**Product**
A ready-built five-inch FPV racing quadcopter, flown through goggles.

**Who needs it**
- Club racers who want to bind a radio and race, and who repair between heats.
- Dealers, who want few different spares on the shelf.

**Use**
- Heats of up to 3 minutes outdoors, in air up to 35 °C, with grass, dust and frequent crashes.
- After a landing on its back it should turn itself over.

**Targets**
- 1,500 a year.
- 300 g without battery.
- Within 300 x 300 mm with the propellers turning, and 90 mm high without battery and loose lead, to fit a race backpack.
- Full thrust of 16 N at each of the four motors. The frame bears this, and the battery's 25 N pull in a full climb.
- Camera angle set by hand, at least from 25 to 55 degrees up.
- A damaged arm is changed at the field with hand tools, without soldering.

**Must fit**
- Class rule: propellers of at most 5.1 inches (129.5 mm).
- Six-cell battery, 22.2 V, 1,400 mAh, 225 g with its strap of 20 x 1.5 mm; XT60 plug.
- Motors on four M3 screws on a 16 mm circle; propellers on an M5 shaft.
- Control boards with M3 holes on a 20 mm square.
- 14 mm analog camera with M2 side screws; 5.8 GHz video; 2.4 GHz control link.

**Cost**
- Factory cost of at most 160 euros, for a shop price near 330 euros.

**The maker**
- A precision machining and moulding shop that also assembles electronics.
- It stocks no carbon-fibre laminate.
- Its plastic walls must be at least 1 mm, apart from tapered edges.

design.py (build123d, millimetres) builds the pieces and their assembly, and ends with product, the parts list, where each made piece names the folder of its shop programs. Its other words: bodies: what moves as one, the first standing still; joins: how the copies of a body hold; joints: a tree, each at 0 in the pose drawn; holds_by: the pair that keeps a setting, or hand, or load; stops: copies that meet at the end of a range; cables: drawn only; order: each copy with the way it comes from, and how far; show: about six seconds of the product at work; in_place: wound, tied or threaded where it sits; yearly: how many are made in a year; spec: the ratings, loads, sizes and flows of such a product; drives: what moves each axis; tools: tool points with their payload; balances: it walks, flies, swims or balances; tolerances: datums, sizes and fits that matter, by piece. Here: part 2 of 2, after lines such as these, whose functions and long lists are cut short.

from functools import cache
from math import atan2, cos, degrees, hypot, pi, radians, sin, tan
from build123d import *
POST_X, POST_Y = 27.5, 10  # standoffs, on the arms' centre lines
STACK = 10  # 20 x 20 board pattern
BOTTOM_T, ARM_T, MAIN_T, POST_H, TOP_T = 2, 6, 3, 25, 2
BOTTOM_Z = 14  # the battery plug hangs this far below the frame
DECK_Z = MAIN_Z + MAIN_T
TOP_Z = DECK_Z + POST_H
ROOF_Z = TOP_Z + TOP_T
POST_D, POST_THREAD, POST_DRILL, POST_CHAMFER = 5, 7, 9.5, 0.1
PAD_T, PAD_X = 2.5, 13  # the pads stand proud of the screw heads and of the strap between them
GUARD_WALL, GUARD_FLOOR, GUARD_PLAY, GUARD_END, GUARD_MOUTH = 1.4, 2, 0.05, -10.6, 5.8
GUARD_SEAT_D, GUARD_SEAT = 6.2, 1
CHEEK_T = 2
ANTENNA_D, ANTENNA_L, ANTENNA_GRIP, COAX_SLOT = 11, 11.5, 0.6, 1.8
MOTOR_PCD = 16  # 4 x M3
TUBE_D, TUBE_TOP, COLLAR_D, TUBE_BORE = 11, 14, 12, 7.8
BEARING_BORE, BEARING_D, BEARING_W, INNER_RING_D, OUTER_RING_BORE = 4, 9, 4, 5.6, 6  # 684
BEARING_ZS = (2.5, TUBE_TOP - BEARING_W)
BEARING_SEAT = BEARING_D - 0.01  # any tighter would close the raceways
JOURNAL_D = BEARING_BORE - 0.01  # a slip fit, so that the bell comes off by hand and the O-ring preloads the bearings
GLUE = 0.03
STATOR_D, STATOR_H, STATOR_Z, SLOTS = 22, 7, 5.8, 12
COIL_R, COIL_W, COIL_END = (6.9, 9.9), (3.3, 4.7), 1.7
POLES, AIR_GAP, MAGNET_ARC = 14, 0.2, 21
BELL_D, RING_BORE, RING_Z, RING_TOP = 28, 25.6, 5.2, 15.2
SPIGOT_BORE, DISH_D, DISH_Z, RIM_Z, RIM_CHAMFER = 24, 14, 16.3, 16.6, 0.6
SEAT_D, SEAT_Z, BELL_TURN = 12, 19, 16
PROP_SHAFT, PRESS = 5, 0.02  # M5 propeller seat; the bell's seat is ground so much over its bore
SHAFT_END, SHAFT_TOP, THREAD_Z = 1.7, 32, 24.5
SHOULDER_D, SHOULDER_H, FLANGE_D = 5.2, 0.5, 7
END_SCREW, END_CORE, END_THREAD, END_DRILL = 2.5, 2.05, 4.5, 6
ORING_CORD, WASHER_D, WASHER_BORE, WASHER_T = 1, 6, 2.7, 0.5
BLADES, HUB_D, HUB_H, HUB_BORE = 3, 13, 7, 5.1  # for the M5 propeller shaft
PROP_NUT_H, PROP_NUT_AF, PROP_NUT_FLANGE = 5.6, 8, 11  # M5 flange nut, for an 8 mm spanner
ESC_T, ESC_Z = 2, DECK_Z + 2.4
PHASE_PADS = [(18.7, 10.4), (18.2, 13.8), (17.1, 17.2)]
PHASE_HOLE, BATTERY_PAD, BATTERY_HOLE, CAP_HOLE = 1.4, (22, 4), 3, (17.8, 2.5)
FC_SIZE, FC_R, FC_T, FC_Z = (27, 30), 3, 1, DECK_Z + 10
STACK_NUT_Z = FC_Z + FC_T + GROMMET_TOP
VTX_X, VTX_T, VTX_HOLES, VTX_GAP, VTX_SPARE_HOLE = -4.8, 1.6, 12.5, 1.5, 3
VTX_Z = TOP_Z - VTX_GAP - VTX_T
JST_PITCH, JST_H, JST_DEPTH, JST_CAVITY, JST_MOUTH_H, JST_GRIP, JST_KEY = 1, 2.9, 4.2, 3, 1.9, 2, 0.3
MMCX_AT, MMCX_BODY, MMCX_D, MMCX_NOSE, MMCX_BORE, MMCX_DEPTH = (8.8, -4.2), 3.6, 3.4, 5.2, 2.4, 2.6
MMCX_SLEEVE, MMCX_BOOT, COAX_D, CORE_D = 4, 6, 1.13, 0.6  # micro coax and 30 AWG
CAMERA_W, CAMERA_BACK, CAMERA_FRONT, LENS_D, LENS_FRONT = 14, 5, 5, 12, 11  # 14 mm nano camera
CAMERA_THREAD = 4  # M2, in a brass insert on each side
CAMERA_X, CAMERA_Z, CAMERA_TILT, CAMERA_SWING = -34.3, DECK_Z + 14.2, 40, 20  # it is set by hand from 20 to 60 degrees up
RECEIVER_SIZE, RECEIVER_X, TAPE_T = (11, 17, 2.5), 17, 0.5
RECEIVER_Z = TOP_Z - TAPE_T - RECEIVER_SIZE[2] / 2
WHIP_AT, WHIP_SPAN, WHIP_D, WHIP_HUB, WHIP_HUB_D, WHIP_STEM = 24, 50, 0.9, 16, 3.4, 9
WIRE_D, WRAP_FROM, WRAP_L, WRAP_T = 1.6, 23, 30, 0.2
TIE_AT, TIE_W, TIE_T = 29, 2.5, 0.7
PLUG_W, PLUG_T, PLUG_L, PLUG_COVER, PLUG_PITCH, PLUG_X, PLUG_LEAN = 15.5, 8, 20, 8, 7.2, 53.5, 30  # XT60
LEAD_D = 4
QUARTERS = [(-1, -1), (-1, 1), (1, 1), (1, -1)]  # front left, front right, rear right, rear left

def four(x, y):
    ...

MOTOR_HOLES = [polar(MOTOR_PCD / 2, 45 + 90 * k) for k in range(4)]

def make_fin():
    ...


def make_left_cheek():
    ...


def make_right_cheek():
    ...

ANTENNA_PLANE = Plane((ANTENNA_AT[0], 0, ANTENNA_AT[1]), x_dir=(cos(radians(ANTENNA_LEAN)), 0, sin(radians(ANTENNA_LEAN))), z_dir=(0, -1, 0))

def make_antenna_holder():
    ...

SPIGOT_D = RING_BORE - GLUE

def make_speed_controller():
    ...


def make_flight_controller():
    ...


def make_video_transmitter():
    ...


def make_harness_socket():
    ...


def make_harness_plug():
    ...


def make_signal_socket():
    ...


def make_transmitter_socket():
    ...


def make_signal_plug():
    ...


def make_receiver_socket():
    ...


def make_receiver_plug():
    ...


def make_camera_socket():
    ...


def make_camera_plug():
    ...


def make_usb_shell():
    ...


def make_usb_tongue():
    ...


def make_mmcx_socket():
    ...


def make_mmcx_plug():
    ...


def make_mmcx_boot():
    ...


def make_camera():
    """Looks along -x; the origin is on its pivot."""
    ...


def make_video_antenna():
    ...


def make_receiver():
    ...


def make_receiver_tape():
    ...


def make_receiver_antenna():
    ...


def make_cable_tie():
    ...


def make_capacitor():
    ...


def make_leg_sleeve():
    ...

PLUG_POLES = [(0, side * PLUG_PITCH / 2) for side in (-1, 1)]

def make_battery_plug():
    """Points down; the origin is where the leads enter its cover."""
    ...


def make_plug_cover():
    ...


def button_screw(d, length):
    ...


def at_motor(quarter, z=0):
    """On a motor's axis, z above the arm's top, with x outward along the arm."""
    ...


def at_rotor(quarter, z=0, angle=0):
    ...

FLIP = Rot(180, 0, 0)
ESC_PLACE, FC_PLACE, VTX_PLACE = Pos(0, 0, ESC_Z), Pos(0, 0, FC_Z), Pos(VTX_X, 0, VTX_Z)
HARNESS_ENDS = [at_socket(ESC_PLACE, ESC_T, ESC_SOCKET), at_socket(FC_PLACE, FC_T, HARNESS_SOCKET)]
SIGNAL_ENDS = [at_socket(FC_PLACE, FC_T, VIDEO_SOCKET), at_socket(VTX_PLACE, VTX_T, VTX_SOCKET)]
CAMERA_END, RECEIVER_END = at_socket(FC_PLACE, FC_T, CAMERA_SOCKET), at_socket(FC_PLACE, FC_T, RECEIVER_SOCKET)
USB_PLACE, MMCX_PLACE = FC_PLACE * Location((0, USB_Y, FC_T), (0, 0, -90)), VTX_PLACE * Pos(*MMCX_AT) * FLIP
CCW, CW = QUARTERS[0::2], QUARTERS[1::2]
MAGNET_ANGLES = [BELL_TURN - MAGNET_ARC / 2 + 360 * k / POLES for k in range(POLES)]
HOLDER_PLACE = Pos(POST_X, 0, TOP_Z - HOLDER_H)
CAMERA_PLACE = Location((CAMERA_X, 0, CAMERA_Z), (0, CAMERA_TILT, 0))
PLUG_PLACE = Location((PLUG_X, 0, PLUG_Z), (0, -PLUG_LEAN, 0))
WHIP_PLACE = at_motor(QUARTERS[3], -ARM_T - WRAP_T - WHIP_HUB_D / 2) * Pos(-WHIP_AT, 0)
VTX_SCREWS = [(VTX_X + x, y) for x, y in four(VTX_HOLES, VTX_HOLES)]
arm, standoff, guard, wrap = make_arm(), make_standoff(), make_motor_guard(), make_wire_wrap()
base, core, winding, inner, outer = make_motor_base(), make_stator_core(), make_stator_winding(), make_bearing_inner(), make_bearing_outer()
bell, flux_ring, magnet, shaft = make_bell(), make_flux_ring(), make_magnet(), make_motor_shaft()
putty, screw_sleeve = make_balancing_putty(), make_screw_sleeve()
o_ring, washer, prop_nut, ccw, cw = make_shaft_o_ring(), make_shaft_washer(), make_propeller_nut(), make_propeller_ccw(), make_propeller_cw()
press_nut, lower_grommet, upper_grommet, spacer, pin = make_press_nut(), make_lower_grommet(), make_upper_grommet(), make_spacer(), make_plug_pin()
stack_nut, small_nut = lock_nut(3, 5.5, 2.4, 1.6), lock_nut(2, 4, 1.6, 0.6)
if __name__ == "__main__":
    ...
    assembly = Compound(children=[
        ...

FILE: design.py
        *[at_motor(q, GUARD_SEAT - ARM_T - GUARD_FLOOR) * Pos(x, y) * screw_sleeve for q in QUARTERS for x, y in MOTOR_HOLES],  # Screw sleeve
        *[at_motor(q, GUARD_SEAT - ARM_T - GUARD_FLOOR) * Pos(x, y) * FLIP * button_screw(3, 10) for q in QUARTERS for x, y in MOTOR_HOLES],  # Motor screw, thread lock
        *[at_motor(q) * base for q in QUARTERS],  # Motor base
        *[at_motor(q, STATOR_Z) * core for q in QUARTERS],  # Stator core
        *[at_motor(q, STATOR_Z) * winding for q in QUARTERS],  # Stator winding
        *[at_rotor(q, z) * outer for q in QUARTERS for z in BEARING_ZS],  # Bearing outer
        *[at_rotor(q, z) * inner for q in QUARTERS for z in BEARING_ZS],  # Bearing inner
        *[at_rotor(q, 0, BELL_TURN) * bell for q in QUARTERS],  # Bell
        *[at_rotor(q) * flux_ring for q in QUARTERS],  # Flux ring
        *[at_rotor(q, STATOR_Z, angle) * magnet for q in QUARTERS for angle in MAGNET_ANGLES[0::2]],  # North magnet
        *[at_rotor(q, STATOR_Z, angle) * magnet for q in QUARTERS for angle in MAGNET_ANGLES[1::2]],  # South magnet
        *[at_rotor(q) * putty for q in QUARTERS],  # Balancing putty
        *[at_rotor(q) * shaft for q in QUARTERS],  # Motor shaft
        *[at_rotor(q, (SHAFT_END + BEARING_ZS[0]) / 2) * o_ring for q in QUARTERS],  # Shaft O-ring
        *[at_rotor(q, SHAFT_END - WASHER_T) * washer for q in QUARTERS],  # Shaft washer
        *[at_rotor(q, SHAFT_END - WASHER_T) * FLIP * button_screw(END_SCREW, 4) for q in QUARTERS],  # Shaft screw
        *[at_rotor(q, SEAT_Z, 180) * ccw for q in CCW],  # Propeller CCW
        *[at_rotor(q, SEAT_Z, 180) * cw for q in CW],  # Propeller CW
        *[at_rotor(q, SEAT_Z + HUB_H) * prop_nut for q in QUARTERS],  # Propeller nut
        *[at_motor(q, -ARM_T) * Pos(-WRAP_FROM, 0) * wrap for q in QUARTERS],  # Wire wrap
        ESC_PLACE * make_speed_controller(),  # Speed controller-1
        FC_PLACE * make_flight_controller(),  # Flight controller-1
        VTX_PLACE * make_video_transmitter(),  # Video transmitter-1
        *[place * make_harness_socket() for place in HARNESS_ENDS],  # Harness socket
        *[place * make_harness_plug() for place in HARNESS_ENDS],  # Harness plug
        SIGNAL_ENDS[0] * make_signal_socket(),  # Signal socket-1
        SIGNAL_ENDS[1] * make_transmitter_socket(),  # Transmitter socket-1
        *[place * make_signal_plug() for place in SIGNAL_ENDS],  # Signal plug
        RECEIVER_END * make_receiver_socket(),  # Receiver socket-1
        RECEIVER_END * make_receiver_plug(),  # Receiver plug-1
        CAMERA_END * make_camera_socket(),  # Camera socket-1
        CAMERA_END * make_camera_plug(),  # Camera plug-1
        USB_PLACE * make_usb_shell(),  # USB shell-1
        USB_PLACE * make_usb_tongue(),  # USB tongue-1
        MMCX_PLACE * make_mmcx_socket(),  # MMCX socket-1
        MMCX_PLACE * make_mmcx_plug(),  # MMCX plug-1
        MMCX_PLACE * make_mmcx_boot(),  # MMCX boot-1
        *[Pos(x, y, ESC_Z) * lower_grommet for x, y in four(STACK, STACK)],  # Lower grommet
        *[Pos(x, y, FC_Z) * upper_grommet for x, y in four(STACK, STACK)],  # Upper grommet
        *[Pos(x, y, STACK_NUT_Z) * stack_nut for x, y in four(STACK, STACK)],  # Stack nut
        *[Pos(x, y, TOP_Z - VTX_GAP) * spacer for x, y in VTX_SCREWS],  # Spacer
        *[Pos(x, y, ROOF_Z) * button_screw(2, 8) for x, y in VTX_SCREWS],  # Transmitter screw
        *[Pos(x, y, VTX_Z) * FLIP * small_nut for x, y in VTX_SCREWS],  # Transmitter nut
        Pos(-POST_X, 0, ROOF_Z) * make_fin(),  # Fin-1
        Pos(-POST_X, -POST_Y, DECK_Z) * make_left_cheek(),  # Left cheek-1
        Pos(-POST_X, POST_Y, DECK_Z) * make_right_cheek(),  # Right cheek-1
        CAMERA_PLACE * make_camera(),  # Camera-1
        *[CAMERA_PLACE * Location((0, side * (CAMERA_W / 2 + CHEEK_T), 0), (-90 * side, 0, 0)) * button_screw(2, 5) for side in (-1, 1)],  # Camera screw
        HOLDER_PLACE * make_antenna_holder(),  # Antenna holder-1
        HOLDER_PLACE * ANTENNA_PLANE.location * make_video_antenna(),  # Video antenna-1
        Pos(RECEIVER_X, 0, TOP_Z) * make_receiver_tape(),  # Receiver tape-1
        Pos(RECEIVER_X, 0, TOP_Z - TAPE_T) * make_receiver(),  # Receiver-1
        WHIP_PLACE * make_receiver_antenna(),  # Receiver antenna-1
        at_motor(QUARTERS[3], -ARM_T) * Pos(-TIE_AT, 0) * make_cable_tie(),  # Cable tie-1
        Pos(CAP_HOLE[0], 0, ESC_Z + ESC_T) * make_capacitor(),  # Capacitor-1
        *[Pos(CAP_HOLE[0], side * CAP_HOLE[1], ESC_Z + ESC_T) * make_leg_sleeve() for side in (-1, 1)],  # Leg sleeve
        PLUG_PLACE * make_battery_plug(),  # Battery plug-1
        PLUG_PLACE * make_plug_cover(),  # Plug cover-1
        *[PLUG_PLACE * Pos(x, y) * pin for x, y in PLUG_POLES],  # Plug pin
    ])


# ---- The product
def copies(name, last, first=1):
    return [f"{name}-{k}" for k in range(first, last + 1)]


def share(name, each, motor):
    """The copies of a piece that belong to motor 1 to 4."""
    return copies(name, each * motor, each * (motor - 1) + 1)


def made(folder, material, finish):
    return {"folder": folder, "material": material, "finish": finish}


def bought(name, material, finish, grams, **more):
    return {"bought": name, "material": material, "finish": finish, "grams": grams, **more}


def thread(male, d, pitch, start, end):
    return {"male": male, "d": d, "pitch": pitch, "from": list(start), "to": list(end)}


def put(names, way, travel=30):
    return {"put": [names] if isinstance(names, str) else names, "from": list(way), "travel": travel}


def plug_in(names, pull, side):
    """A plug that is brought in from the side and then pushed home."""
    return {"put": names, "path": [list(pull), list(Vector(side) * 30)]}


def cable(d, colour, points, start=None, end=None, end_body="frame"):
    """A lead through points; at each it follows the circle through its neighbours, unless a way is given at an end."""
    spots = [Vector(p) for p in points]
    legs = [b - a for a, b in zip(spots, spots[1:])]
    ways = [Vector(start) if start else legs[0], *(a / a.dot(a) + b / b.dot(b) for a, b in zip(legs, legs[1:])), Vector(end) if end else legs[-1]]
    bodies = ["frame"] * (len(spots) - 1) + [end_body]
    return {"d": d, "finish": f"{colour} plastic", "through": [[b, [round(v, 2) for v in p], [round(v, 2) for v in w.normalized()]] for b, p, w in zip(bodies, spots, ways)]}


def spot(place, x, y, z):
    return (place * Pos(x, y, z)).position


def phase_wire(quarter, k):
    """From pad k of the speed controller, round the standoff, along the arm and up into the winding."""
    sx, sy = quarter
    x, y = PHASE_PADS[k]
    lane, lift = (k - 1) * WIRE_D * sx * sy, WIRE_D / 2
    near = [(x, y, ESC_Z + ESC_T + lift), (22.2 - 0.6 * k, 12.8 + 2.6 * k, DECK_Z + 4.3), (27 - 0.8 * k, 15.2 + 2 * k, DECK_Z + 1.5), (33 - 1.3 * k, 17.4 + 1.7 * k, DECK_Z + 0.4)]
    along = [spot(at_motor(quarter), -s, lane, z) for s, z in ((WRAP_FROM + WRAP_L + 3, lift), (WRAP_FROM + WRAP_L, lift), (WRAP_FROM, lift), (18, lift), (16, lift), (12, 1.6), (8.4, STATOR_Z - COIL_END))]
    return cable(WIRE_D, "black", [(sx * x, sy * y, z) for x, y, z in near] + along, start=(sx * (0.8 + 0.05 * k), sy * (0.6 - 0.1 * k), 0))


def battery_lead(side, colour):
    y = side * BATTERY_PAD[1]
    points = [(BATTERY_PAD[0], y, ESC_Z + ESC_T + LEAD_D / 2), (31, y, DECK_Z + 5.2), (43, y, DECK_Z + 2.6), spot(PLUG_PLACE, 0, side * PLUG_PITCH / 2, 0), spot(PLUG_PLACE, 0, side * PLUG_PITCH / 2, -3)]
    return cable(LEAD_D, colour, points, start=(1, 0, 0))


def out_of_plug(place):
    """A ribbon's first two stations (middle, step from core to core): its contacts, and the back of their plug."""
    return [(spot(place, x, 0, JST_H / 2), spot(place, 0, JST_PITCH, 0) - place.position) for x in (JST_GRIP / 2, JST_GRIP + 0.3)]


def ribbon(colours, stations, **ends):
    """Cores side by side, in the order of the pins."""
    return [cable(CORE_D, colour, [Vector(middle) + Vector(step) * (k - (len(colours) - 1) / 2) for middle, step in stations], **ends) for k, colour in enumerate(colours) if colour]


def turn_back(start, end, way, step):
    """Stations of a half circle from start to end that bulges the given way."""
    middle, half = (Vector(start) + Vector(end)) / 2, (Vector(end) - Vector(start)) / 2
    return [(middle - half * cos(radians(a)) + Vector(way) * half.length * sin(radians(a)), step) for a in (0, 45, 90, 135, 180)]


def harness():
    low, high = map(out_of_plug, HARNESS_ENDS)
    bend = turn_back(low[1][0], (low[1][0].X, 0, high[1][0].Z), FORWARD, low[1][1])
    return ribbon(["red", "black", "yellow", None, *["#4a4a4d"] * 4], low[:1] + bend + high[::-1])


def transmitter_lead():
    low, high = map(out_of_plug, SIGNAL_ENDS)
    (start, step), (end, _) = low[1], high[1]
    bend = turn_back(start, (start.X, start.Y, end.Z - 1), RIGHT, step)
    return ribbon(["red", "black", "yellow", "green"], low[:1] + bend + [(middle, step) for middle, _ in high[::-1]])


def receiver_lead():
    end, step = Vector(RECEIVER_X, RECEIVER_SIZE[1] / 2, RECEIVER_Z), (-JST_PITCH, 0, 0)
    rise = [((18.4, 2.4, 39.3), (-0.7, 0.7, 0)), ((17.8, 7, 41.7), step)]
    return ribbon(["red", "black", "white", "yellow", None], out_of_plug(RECEIVER_END) + rise + turn_back(end + (0, 2, -6), end + (0, 2, 0), RIGHT, step) + [(end, step)])


def camera_lead():
    """Out of the side of the harness's loop, and up to the camera's back, with a sag that lets it tilt."""
    step, into = (0, 0.7, 0), spot(CAMERA_PLACE, -1, 0, 0) - CAMERA_PLACE.position
    sag = [((-19.5, -3.2, 33.2), (-0.45, 0.55, 0)), ((-23.5, -5.4, 34.2), step), (spot(CAMERA_PLACE, CAMERA_BACK, -5.4, 4), step)]
    return ribbon(["red", "black", "yellow"], out_of_plug(CAMERA_END) + sag, end=into, end_body="camera")


def video_coax():
    """Under the holder's bridge and up its slot."""
    antenna = HOLDER_PLACE * ANTENNA_PLANE.location
    boot = [spot(MMCX_PLACE, MMCX_NOSE + MMCX_SLEEVE + x, 0, MMCX_BODY / 2) for x in (0, MMCX_BOOT - 1, MMCX_BOOT)]
    return cable(COAX_D, "black", boot + [(27, -1, 43.1)] + [spot(antenna, -x, 0, 0) for x in (17.5, 16, ANTENNA_L / 2)])


def receiver_coax():
    """Down beside the rear left standoff, over the motor wires, and round the arm to its antenna."""
    down = [(RECEIVER_X, -RECEIVER_SIZE[1] / 2, RECEIVER_Z), (17.5, -12.6, 46.5), (19, -14.4, 42), (21.5, -14.6, 36), (24.5, -17.5, 31), (28.5, -22.5, 27)]
    round_arm = [spot(WHIP_PLACE, -s, y, z) for s, y, z in ((30, -4.6, 8.3), (23, -4.6, 3.5), (17.5, -3, -0.3), (12.5, -0.6, -0.5), (WHIP_STEM, 0, 0))]
    return cable(COAX_D, "black", down + round_arm, start=LEFT)


UP, DOWN, LEFT, RIGHT, FORWARD, BACK = (0, 0, 1), (0, 0, -1), (0, -1, 0), (0, 1, 0), (-1, 0, 0), (1, 0, 0)
USB, MMCX = "USB-C receptacle GCT USB4105", "MMCX straight crimp plug with boot"
ON_BOARDS = {"Harness socket-1": "Speed controller-1", **dict.fromkeys(("Harness socket-2", "Signal socket-1", "Receiver socket-1", "Camera socket-1", "USB shell-1"), "Flight controller-1"),
             **dict.fromkeys(("Transmitter socket-1", "MMCX socket-1"), "Video transmitter-1")}
MOTORS = (1, 2, 3, 4)
ROTORS = ["front left rotor", "front right rotor", "rear right rotor", "rear left rotor"]
PROPELLERS = ["Propeller CCW-1", "Propeller CW-1", "Propeller CCW-2", "Propeller CW-2"]
LAMINATE, FRAME_BLACK, TPU_BLACK, PROP_BLUE = "phenolic laminate", "#29292b plastic", "#1f1f21 plastic", "clear #12b2d6 plastic"
STATOR, XT60 = f"wound stator 2207, bore {TUBE_D + GLUE:g} H7, 12 slots, 2050 rpm/V, 25.2 V 43 A, sensorless", "XT60 battery plug with cover, 22.2 V 60 A"


def magnets(m):
    return share("North magnet", POLES // 2, m) + share("South magnet", POLES // 2, m)


def motor_steps(m):
    (low_outer, top_outer), (low_inner, top_inner) = share("Bearing outer", 2, m), share("Bearing inner", 2, m)
    # Once the glue has set, the rotor is spun on a balancing machine and trimmed with putty to grade G6.3 at 28,000 rpm: 0.04 g mm
    rotor = [{"put": [f"Bell-{m}"]}, put(f"Motor shaft-{m}", DOWN, 40), put(f"Flux ring-{m}", DOWN), *[put(share(f"{pole} magnet", POLES // 2, m), DOWN) for pole in ("North", "South")],
             {"put": [f"Balancing putty-{m}"], "in_place": "poured"}]
    return [{"group": f"bell {m}", "steps": rotor},
            {"group": f"motor {m}", "steps": [{"put": [f"Motor base-{m}"]}, put([top_outer, top_inner], UP), put([low_outer, low_inner], DOWN), put([f"Stator core-{m}", f"Stator winding-{m}"], UP),
                                              put(f"@bell {m}", UP), put(f"Shaft O-ring-{m}", DOWN), put(f"Shaft washer-{m}", DOWN), put(f"Shaft screw-{m}", DOWN)]}]


def motor_joins(m):
    # The outer rings also take retaining compound; the shaft's shoulder and its O-ring press the inner rings toward each other
    return [*[[c, f"Motor base-{m}", "press"] for c in share("Bearing outer", 2, m)], *[[c, f"Motor guard-{m}", "press"] for c in share("Screw sleeve", 4, m)],
            *[[c, f"Flux ring-{m}", "glue"] for c in [*magnets(m), f"Balancing putty-{m}"]], [f"Stator core-{m}", f"Motor base-{m}", "glue"], [f"Flux ring-{m}", f"Bell-{m}", "glue"],
            [f"Motor shaft-{m}", f"Bell-{m}", "press"], [f"Wire wrap-{m}", f"Arm-{m}", "glue"]]


product = {
    "name": "Five-inch FPV racing quadcopter",
    "yearly": 1500,
    "pieces": {
        "Main plate": made("main_plate", LAMINATE, FRAME_BLACK),
        "Bottom plate": made("bottom_plate", "aluminium 7075-T6", "#29292b anodised"),
        "Top plate": made("top_plate", LAMINATE, FRAME_BLACK),
        "Arm": made("arm", "aluminium 7075-T6", "#29292b anodised"),
        "Root key": made("root_key", "aluminium 7075-T6", "#29292b anodised"),
        "Standoff": {**made("standoff", "aluminium 6061-T6", "#2b2b2d anodised"),
                     "threads": [thread(False, 3, 0.5, (0, 0, 0), (0, 0, POST_THREAD)), thread(False, 3, 0.5, (0, 0, POST_H), (0, 0, POST_H - POST_THREAD))]},
        "Battery pad": made("battery_pad", "rubber EPDM", "black rubber"),
        "Motor guard": made("motor_guard", "TPU", TPU_BLACK),
        "Fin": made("fin", "TPU", TPU_BLACK),
        "Left cheek": made("left_cheek", "TPU", TPU_BLACK),
        "Right cheek": made("right_cheek", "TPU", TPU_BLACK),
        "Antenna holder": made("antenna_holder", "TPU", TPU_BLACK),
        "Motor base": made("motor_base", "aluminium 7075-T6", "#3c3c3f anodised"),
        "Bell": made("bell", "aluminium 7075-T6", "#3c3c3f anodised"),
        "Flux ring": made("flux_ring", "mild steel S235", "#3c3c3f paint"),
        "Motor shaft": made("motor_shaft", "stainless steel 420", "stainless steel"),
        "Propeller CCW": made("propeller_ccw", "PC", PROP_BLUE),
        "Propeller CW": made("propeller_cw", "PC", PROP_BLUE),
        "Speed controller": made("speed_controller", "FR4", "green plastic"),
        "Flight controller": made("flight_controller", "FR4", "green plastic"),
        "Video transmitter": made("video_transmitter", "FR4", "green plastic"),
        "Stator core": bought(STATOR, "electrical steel M270-35A", "#1f6f5c paint", 8),
        "Stator winding": bought(STATOR, "copper", "copper", 5.5),
        **{f"{pole} magnet": bought(f"arc magnet N52SH 7 x 4.4 x 1.6, radial, {pole.lower()} pole inside", "neodymium", "nickel", 0.37) for pole in ("North", "South")},
        "Balancing putty": bought("two-part epoxy balancing putty", "epoxy", "#3f6fb5 plastic", 0.016),
        "Bearing outer": {"bought": "BEARING 684"},  # clearance C3
        "Bearing inner": {"bought": "BEARING 684"},
        "Shaft O-ring": {"bought": "ORING 4x1"},
        "Shaft washer": {"bought": "ISO7089 M2.5"},
        "Shaft screw": bought("button head screw M2.5x4 with thread lock patch", "steel", "blackened steel", 0.26, threads=[thread(True, END_SCREW, 0.45, (0, 0, 0), (0, 0, -4))]),
        "Propeller nut": bought("flanged nylon-insert lock nut M5, low", "steel", "#77777a steel", 1.4, threads=[thread(False, 5, 0.8, (0, 0, 0), (0, 0, PROP_NUT_H))]),
        "Press nut": {"bought": "CLINCH M3"},  # the broaching kind, whose knurled shank bites into laminate
        "Arm screw, thread lock": {"bought": "ISO7380 M3x16"},
        "Root screw, thread lock": {"bought": "ISO7380 M3x10"},
        "Stack screw, thread lock": {"bought": "ISO7380 M3x20"},
        "Top screw, thread lock": {"bought": "ISO7380 M3x8", "finish": "nickel"},
        "Motor screw, thread lock": {"bought": "ISO7380 M3x10"},
        "Screw sleeve": bought("spacer sleeve M3, 3.2 x 4.5 x 1", "stainless steel", "stainless steel", 0.06),
        "Stack nut": {"bought": "ISO10511 M3", "finish": "#77777a steel"},
        "Transmitter screw": bought("button head screw M2x8", "steel", "stainless steel", 0.24, threads=[thread(True, 2, 0.4, (0, 0, 0), (0, 0, -8))]),
        "Camera screw": bought("self-locking button head screw M2x5 with nylon patch", "steel", "stainless steel", 0.17, threads=[thread(True, 2, 0.4, (0, 0, 0), (0, 0, -5))]),
        "Transmitter nut": {"bought": "ISO10511 M2"},
        "Spacer": bought("nylon spacer M2 x 1.5", "PA6", "light grey plastic", 0.01),
        "Lower grommet": bought("damping grommet M3 for a 2 mm board", "silicone", "#38383b rubber", 0.11),
        "Upper grommet": bought("damping grommet M3 for a 1 mm board", "silicone", "#38383b rubber", 0.12),
        "Wire wrap": bought("cloth tape 30 mm", "fabric", "#333335 fabric", 0.2),
        "Cable tie": bought("cable tie 2.5 mm", "PA6", "black plastic", 0.12, flexible=True),
        "Camera": bought("analog FPV nano camera 14 mm, 5 V 0.6 W", "ABS", "black plastic", 3.5,
                         threads=[thread(False, 2, 0.4, (0, side * CAMERA_W / 2, 0), (0, side * (CAMERA_W / 2 - CAMERA_THREAD), 0)) for side in (-1, 1)]),
        "Video antenna": bought("5.8 GHz RHCP antenna with MMCX lead", "PC", "#2c2c2e plastic", 2.5),
        "Receiver": bought("ExpressLRS 2.4 GHz radio receiver, sleeved, 5 V 0.5 W", "PET", "#48484c plastic", 0.9),
        "Receiver tape": bought("double-sided foam tape 0.5 mm", "foam", "black foam", 0.03),
        "Receiver antenna": bought("2.4 GHz T antenna with U.FL lead", "PVC", "black plastic", 0.9),
        "Capacitor": bought("electrolytic capacitor 470 uF 35 V low ESR, 10 x 12.5", "aluminium", "aluminium", 1.8),
        "Leg sleeve": bought("heat-shrink tube 1.2 mm", "LDPE", "black plastic", 0.01, flexible=True),
        **{f"{name} {half}": bought(f"JST SH {half}, {ways} ways, 50 V 1 A", "PA6", "#3a3a3d plastic", 0.025 * ways)
           for name, ways in (("Harness", 8), ("Receiver", 5), ("Signal", 4), ("Camera", 3)) for half in ("socket", "plug")},
        "Transmitter socket": bought("JST SH socket, 4 ways, 50 V 1 A", "PA6", "#e6e2d3 plastic", 0.1),
        "USB shell": bought(USB, "stainless steel", "stainless steel", 0.4),
        "USB tongue": bought(USB, "PA6", "black plastic", 0.1),
        "MMCX socket": bought("MMCX right-angle board socket", "brass", "gold", 0.5),
        "MMCX plug": bought(MMCX, "brass", "nickel", 0.35),
        "MMCX boot": bought(MMCX, "PVC", "#6a6a6e plastic", 0.04),
        "Battery plug": bought(XT60, "PA6", "#f2c21a plastic", 1),
        "Plug cover": bought(XT60, "PA6", "#4a4a4d plastic", 0.8),
        "Plug pin": bought(XT60, "brass", "gold", 1.1),
    },
    "bodies": {
        "frame": ["Main plate-1"],
        **{rotor: [f"{name}-{m}" for name in ("Bell", "Flux ring", "Motor shaft", "Shaft O-ring", "Shaft washer", "Shaft screw", "Propeller nut", "Balancing putty")]
           + [propeller] + magnets(m) + share("Bearing inner", 2, m) for m, rotor, propeller in zip(MOTORS, ROTORS, PROPELLERS)},
        "camera": ["Camera-1", *copies("Camera screw", 2)],
    },
    "joins": [
        *[join for m in MOTORS for join in motor_joins(m)],
        *[[c, "Main plate-1", "press"] for c in copies("Press nut", 8)],
        *[[c, "Bottom plate-1", "glue"] for c in copies("Battery pad", 2)],
        ["Receiver tape-1", "Top plate-1", "glue"], ["Receiver-1", "Receiver tape-1", "glue"],
        ["Left cheek-1", "Standoff-1", "press"], ["Right cheek-1", "Standoff-2", "press"],
        ["Antenna holder-1", "Standoff-3", "press"], ["Antenna holder-1", "Standoff-4", "press"],
        ["Video antenna-1", "Antenna holder-1", "clamp"],
        ["Cable tie-1", "Wire wrap-4", "tie"], ["Cable tie-1", "Receiver antenna-1", "tie"],
        ["Capacitor-1", "Speed controller-1", "solder"],  # its can also lies on the battery leads, in a bead of silicone
        *[[socket, board, "solder"] for socket, board in ON_BOARDS.items()],
        # Plugs are pushed in by hand and pull out again
        *[[plug, socket, "press"] for plug, socket in zip([*copies("Harness plug", 2), *copies("Signal plug", 2), "Receiver plug-1", "Camera plug-1", "MMCX plug-1"],
                                                          [*copies("Harness socket", 2), "Signal socket-1", "Transmitter socket-1", "Receiver socket-1", "Camera socket-1", "MMCX socket-1"])],
    ],
    "joints": [
        *[{"name": rotor, "type": "hinge", "on": "frame", "moves": rotor, "at": list(at_rotor(q, TUBE_TOP - BEARING_W / 2).position), "axis": list(UP if q in CCW else DOWN)} for rotor, q in zip(ROTORS, QUARTERS)],
        {"name": "camera tilt", "type": "hinge", "on": "frame", "moves": "camera", "at": [CAMERA_X, 0, CAMERA_Z], "axis": list(RIGHT), "range": [-CAMERA_SWING, CAMERA_SWING], "holds_by": ["Left cheek-1", "Camera-1"]},
    ],
    "stops": [{"joint": "camera tilt", "at": side * CAMERA_SWING, "between": ["Camera-1", "Left cheek-1"]} for side in (-1, 1)],
    # 4.66 mN m/A: 17 A lasting, 43 A at peak; 28,000 rpm with the propeller
    "drives": [{"joint": rotor, "by": [f"Stator core-{m}", f"Flux ring-{m}"], "rated": 0.08, "peak": 0.2, "speed": 168000, "brake": False} for m, rotor in zip(MOTORS, ROTORS)],
    "tools": [{"on": "Bottom plate-1", "at": [0, 0, BOTTOM_Z - PAD_T], "payload_kg": 0.225}],  # the pilot's 6S 1400 mAh battery and its strap
    "balances": True,
    # Battery: 6S, 22.2 V (25.2 V full), 68 A at the motors' rated torque and 172 A for 10 s, by the XT60 plug and two 12 AWG leads, soldered into plated holes of the speed controller.
    # A racer has no fuse or switch: disarming or a lost signal stops the motors, and pulling the plug cuts them. The flight controller watches voltage and current.
    # Gates: 10 V 0.3 A, and controllers: 3.3 V 80 mA, from the speed controller's converter and regulator.
    # 5 V 1.5 A from the flight controller's converter, which takes battery voltage by the harness; 4.5 V from that or from USB, through diodes; 3.3 V 0.5 A from its regulator.
    # Motors 1 to 4: each a DRV8300 and three half bridges of 40 V, 1.4 milliohm transistors, cooled by the propellers' wash, by three 20 AWG wires.
    # They are sensorless and brake electrically; two suppressors hold the battery rail under 35 V.
    # The speed controller feeds them through three battery planes and three ground planes of 3 oz: at 68 A each rail loses under 20 mV.
    # Harness: battery, ground, current signal and four DShot lines. The inertial sensor is on the flight controller (SPI 1).
    # Camera: 5 V 0.12 A and video, by three cores. Receiver: 4.5 V 0.1 A and UART 1, by four cores in a five-way plug; its antenna by coax.
    # Video transmitter: 5 V 0.58 A, video and UART 2, by four cores; its antenna by coax.
    "cables": [
        *[phase_wire(q, k) for q in QUARTERS for k in range(3)],
        battery_lead(-1, "red"), battery_lead(1, "black"),
        *harness(), *camera_lead(), *receiver_lead(), *transmitter_lead(), video_coax(), receiver_coax(),
    ],
    "order": [
        {"put": ["Main plate-1"]},
        put(copies("Press nut", 8), UP),
        put(copies("Stack screw, thread lock", 4), DOWN),
        put("Root key-1", DOWN),
        *[put(f"Arm-{m}", DOWN) for m in MOTORS],
        put("Bottom plate-1", DOWN),
        put(copies("Root screw, thread lock", 4), DOWN),
        put(copies("Standoff", 4), UP),
        put(copies("Arm screw, thread lock", 4), DOWN),
        *[step for m in MOTORS for step in ({"group": f"guard {m}", "steps": [{"put": [f"Motor guard-{m}"]}, put(share("Screw sleeve", 4, m), DOWN)]}, put(f"@guard {m}", DOWN))],
        *[step for m in MOTORS for step in (*motor_steps(m), put(f"@motor {m}", UP), put(share("Motor screw, thread lock", 4, m), DOWN))],
        {"group": "capacitor", "steps": [{"put": ["Capacitor-1"]}, {"put": copies("Leg sleeve", 2), "in_place": "threaded"}]},
        {"group": "power board", "steps": [{"put": ["Speed controller-1"]}, put("Harness socket-1", UP), put("Harness plug-1", FORWARD), put(copies("Lower grommet", 4), UP), put("@capacitor", UP)]},
        put("@power board", UP, 40),
        {"group": "plug", "steps": [{"put": ["Battery plug-1"]}, put(copies("Plug pin", 2), (-sin(radians(PLUG_LEAN)), 0, cos(radians(PLUG_LEAN)))), put("Plug cover-1", (-sin(radians(PLUG_LEAN)), 0, cos(radians(PLUG_LEAN))))]},
        put("@plug", BACK),
        {"put": copies("Wire wrap", 4), "in_place": "wound"},
        # Leads are plugged into each board while it lies on the bench; the camera's lead has a second plug in the camera's back
        {"group": "control board", "steps": [{"put": ["Flight controller-1"]}, put(["Harness socket-2", "Signal socket-1", "Receiver socket-1"], UP), put(["USB shell-1", "USB tongue-1"], UP), put("Camera socket-1", DOWN),
                                             put("Camera plug-1", FORWARD), put(copies("Upper grommet", 4), UP)]},
        put("@control board", UP),
        put("Harness plug-2", FORWARD),
        put(copies("Stack nut", 4), UP),
        put("Receiver antenna-1", DOWN),
        {"put": ["Cable tie-1"], "in_place": "tied"},
        {"group": "camera mount", "steps": [{"put": ["Camera-1"]}, put("Left cheek-1", LEFT), put("Right cheek-1", RIGHT), put("Camera screw-1", LEFT), put("Camera screw-2", RIGHT)]},
        put("@camera mount", UP, 40),
        {"group": "video board", "steps": [{"put": ["Video transmitter-1"]}, put(["Transmitter socket-1", "MMCX socket-1"], DOWN), plug_in(["Signal plug-2"], Vector(RIGHT) * (JST_CAVITY + 0.3), DOWN),
                                           put(["MMCX plug-1", "MMCX boot-1"], BACK)]},
        {"group": "roof", "steps": [{"put": ["Top plate-1"]}, put("Receiver tape-1", DOWN), put("Receiver-1", DOWN), put(copies("Transmitter screw", 4), UP), put(copies("Spacer", 4), DOWN),
                                    put("@video board", DOWN), put(copies("Transmitter nut", 4), DOWN)]},
        {"group": "aerial", "steps": [{"put": ["Antenna holder-1"]}, put("Video antenna-1", RIGHT)]},
        # The roof waits beside the stack on its leads, which are plugged in from above
        plug_in(["Receiver plug-1"], Vector(BACK) * (JST_CAVITY + 1), UP),
        put("Signal plug-1", RIGHT),
        put("@aerial", UP),
        put("@roof", UP),
        put("Fin-1", UP),
        put(copies("Top screw, thread lock", 4), UP, 45),
        put(copies("Battery pad", 2), DOWN),
        put(PROPELLERS, UP),
        put(copies("Propeller nut", 4), UP),
    ],
    "show": [
        {"move": {"camera tilt": -CAMERA_SWING}, "seconds": 0.7},
        {"move": {"camera tilt": CAMERA_SWING}, "seconds": 1},
        {"move": {"camera tilt": 0, **{rotor: 360 for rotor in ROTORS}}, "seconds": 1.3},
        {"move": {rotor: 3240 for rotor in ROTORS}, "seconds": 3, "steady": True},
    ],

    # Rotor and stator stand 0.12 off centre at worst, and a magnet is 0.05 too thick at worst, in the air gap of 0.2
    "tolerances": {
        "Motor base": {"general": "ISO 2768-fH", "datums": [[MOTOR_PCD / 3, MOTOR_PCD / 5, 0], [BEARING_SEAT / 2, 0, TUBE_TOP - 2]],
                       "features": [*[{"at": [BEARING_SEAT / 2, 0, z + BEARING_W / 2], "size": "JS6", "position": 0.02, "ra": 0.8} for z in BEARING_ZS],
                                    {"at": [TUBE_D / 2, 0, STATOR_Z + STATOR_H / 2], "size": "h7", "position": 0.02, "ra": 1.6}]},
        "Motor shaft": {"general": "ISO 2768-fH", "features": [{"at": [JOURNAL_D / 2, 0, TUBE_TOP - 2], "size": "h5", "ra": 0.4}, {"at": [(PROP_SHAFT + PRESS) / 2, 0, DISH_Z + 1], "size": "js6", "ra": 0.4}]},
        "Bell": {"general": "ISO 2768-fH", "datums": [[(PROP_SHAFT + FLANGE_D) / 4, 0, DISH_Z], [PROP_SHAFT / 2, 0, DISH_Z + 1]],
                 "features": [{"at": [PROP_SHAFT / 2, 0, DISH_Z + 1], "size": "JS6", "ra": 0.8}, {"at": [SPIGOT_D / 2, 0, RING_TOP - 1], "size": "h7", "position": 0.02, "ra": 1.6}]},
        "Flux ring": {"general": "ISO 2768-fH", "features": [{"at": [RING_BORE / 2, 0, STATOR_Z + STATOR_H / 2], "size": "H7", "ra": 1.6}]},
    },
    # One motor's full thrust loads each arm, and the battery pulls on the bottom plate at full climb
    "spec": {"grams": 300, "volts": 22.2, "mates": [["Main plate-1", f"holes {2 * STACK}"], ["Arm-1", f"PCD {MOTOR_PCD}"]],
             "loads": [*[{"on": f"Motor base-{m}", "newtons": 16, "way": list(UP)} for m in MOTORS], {"on": "Bottom plate-1", "newtons": 25, "way": list(DOWN)}]},
}
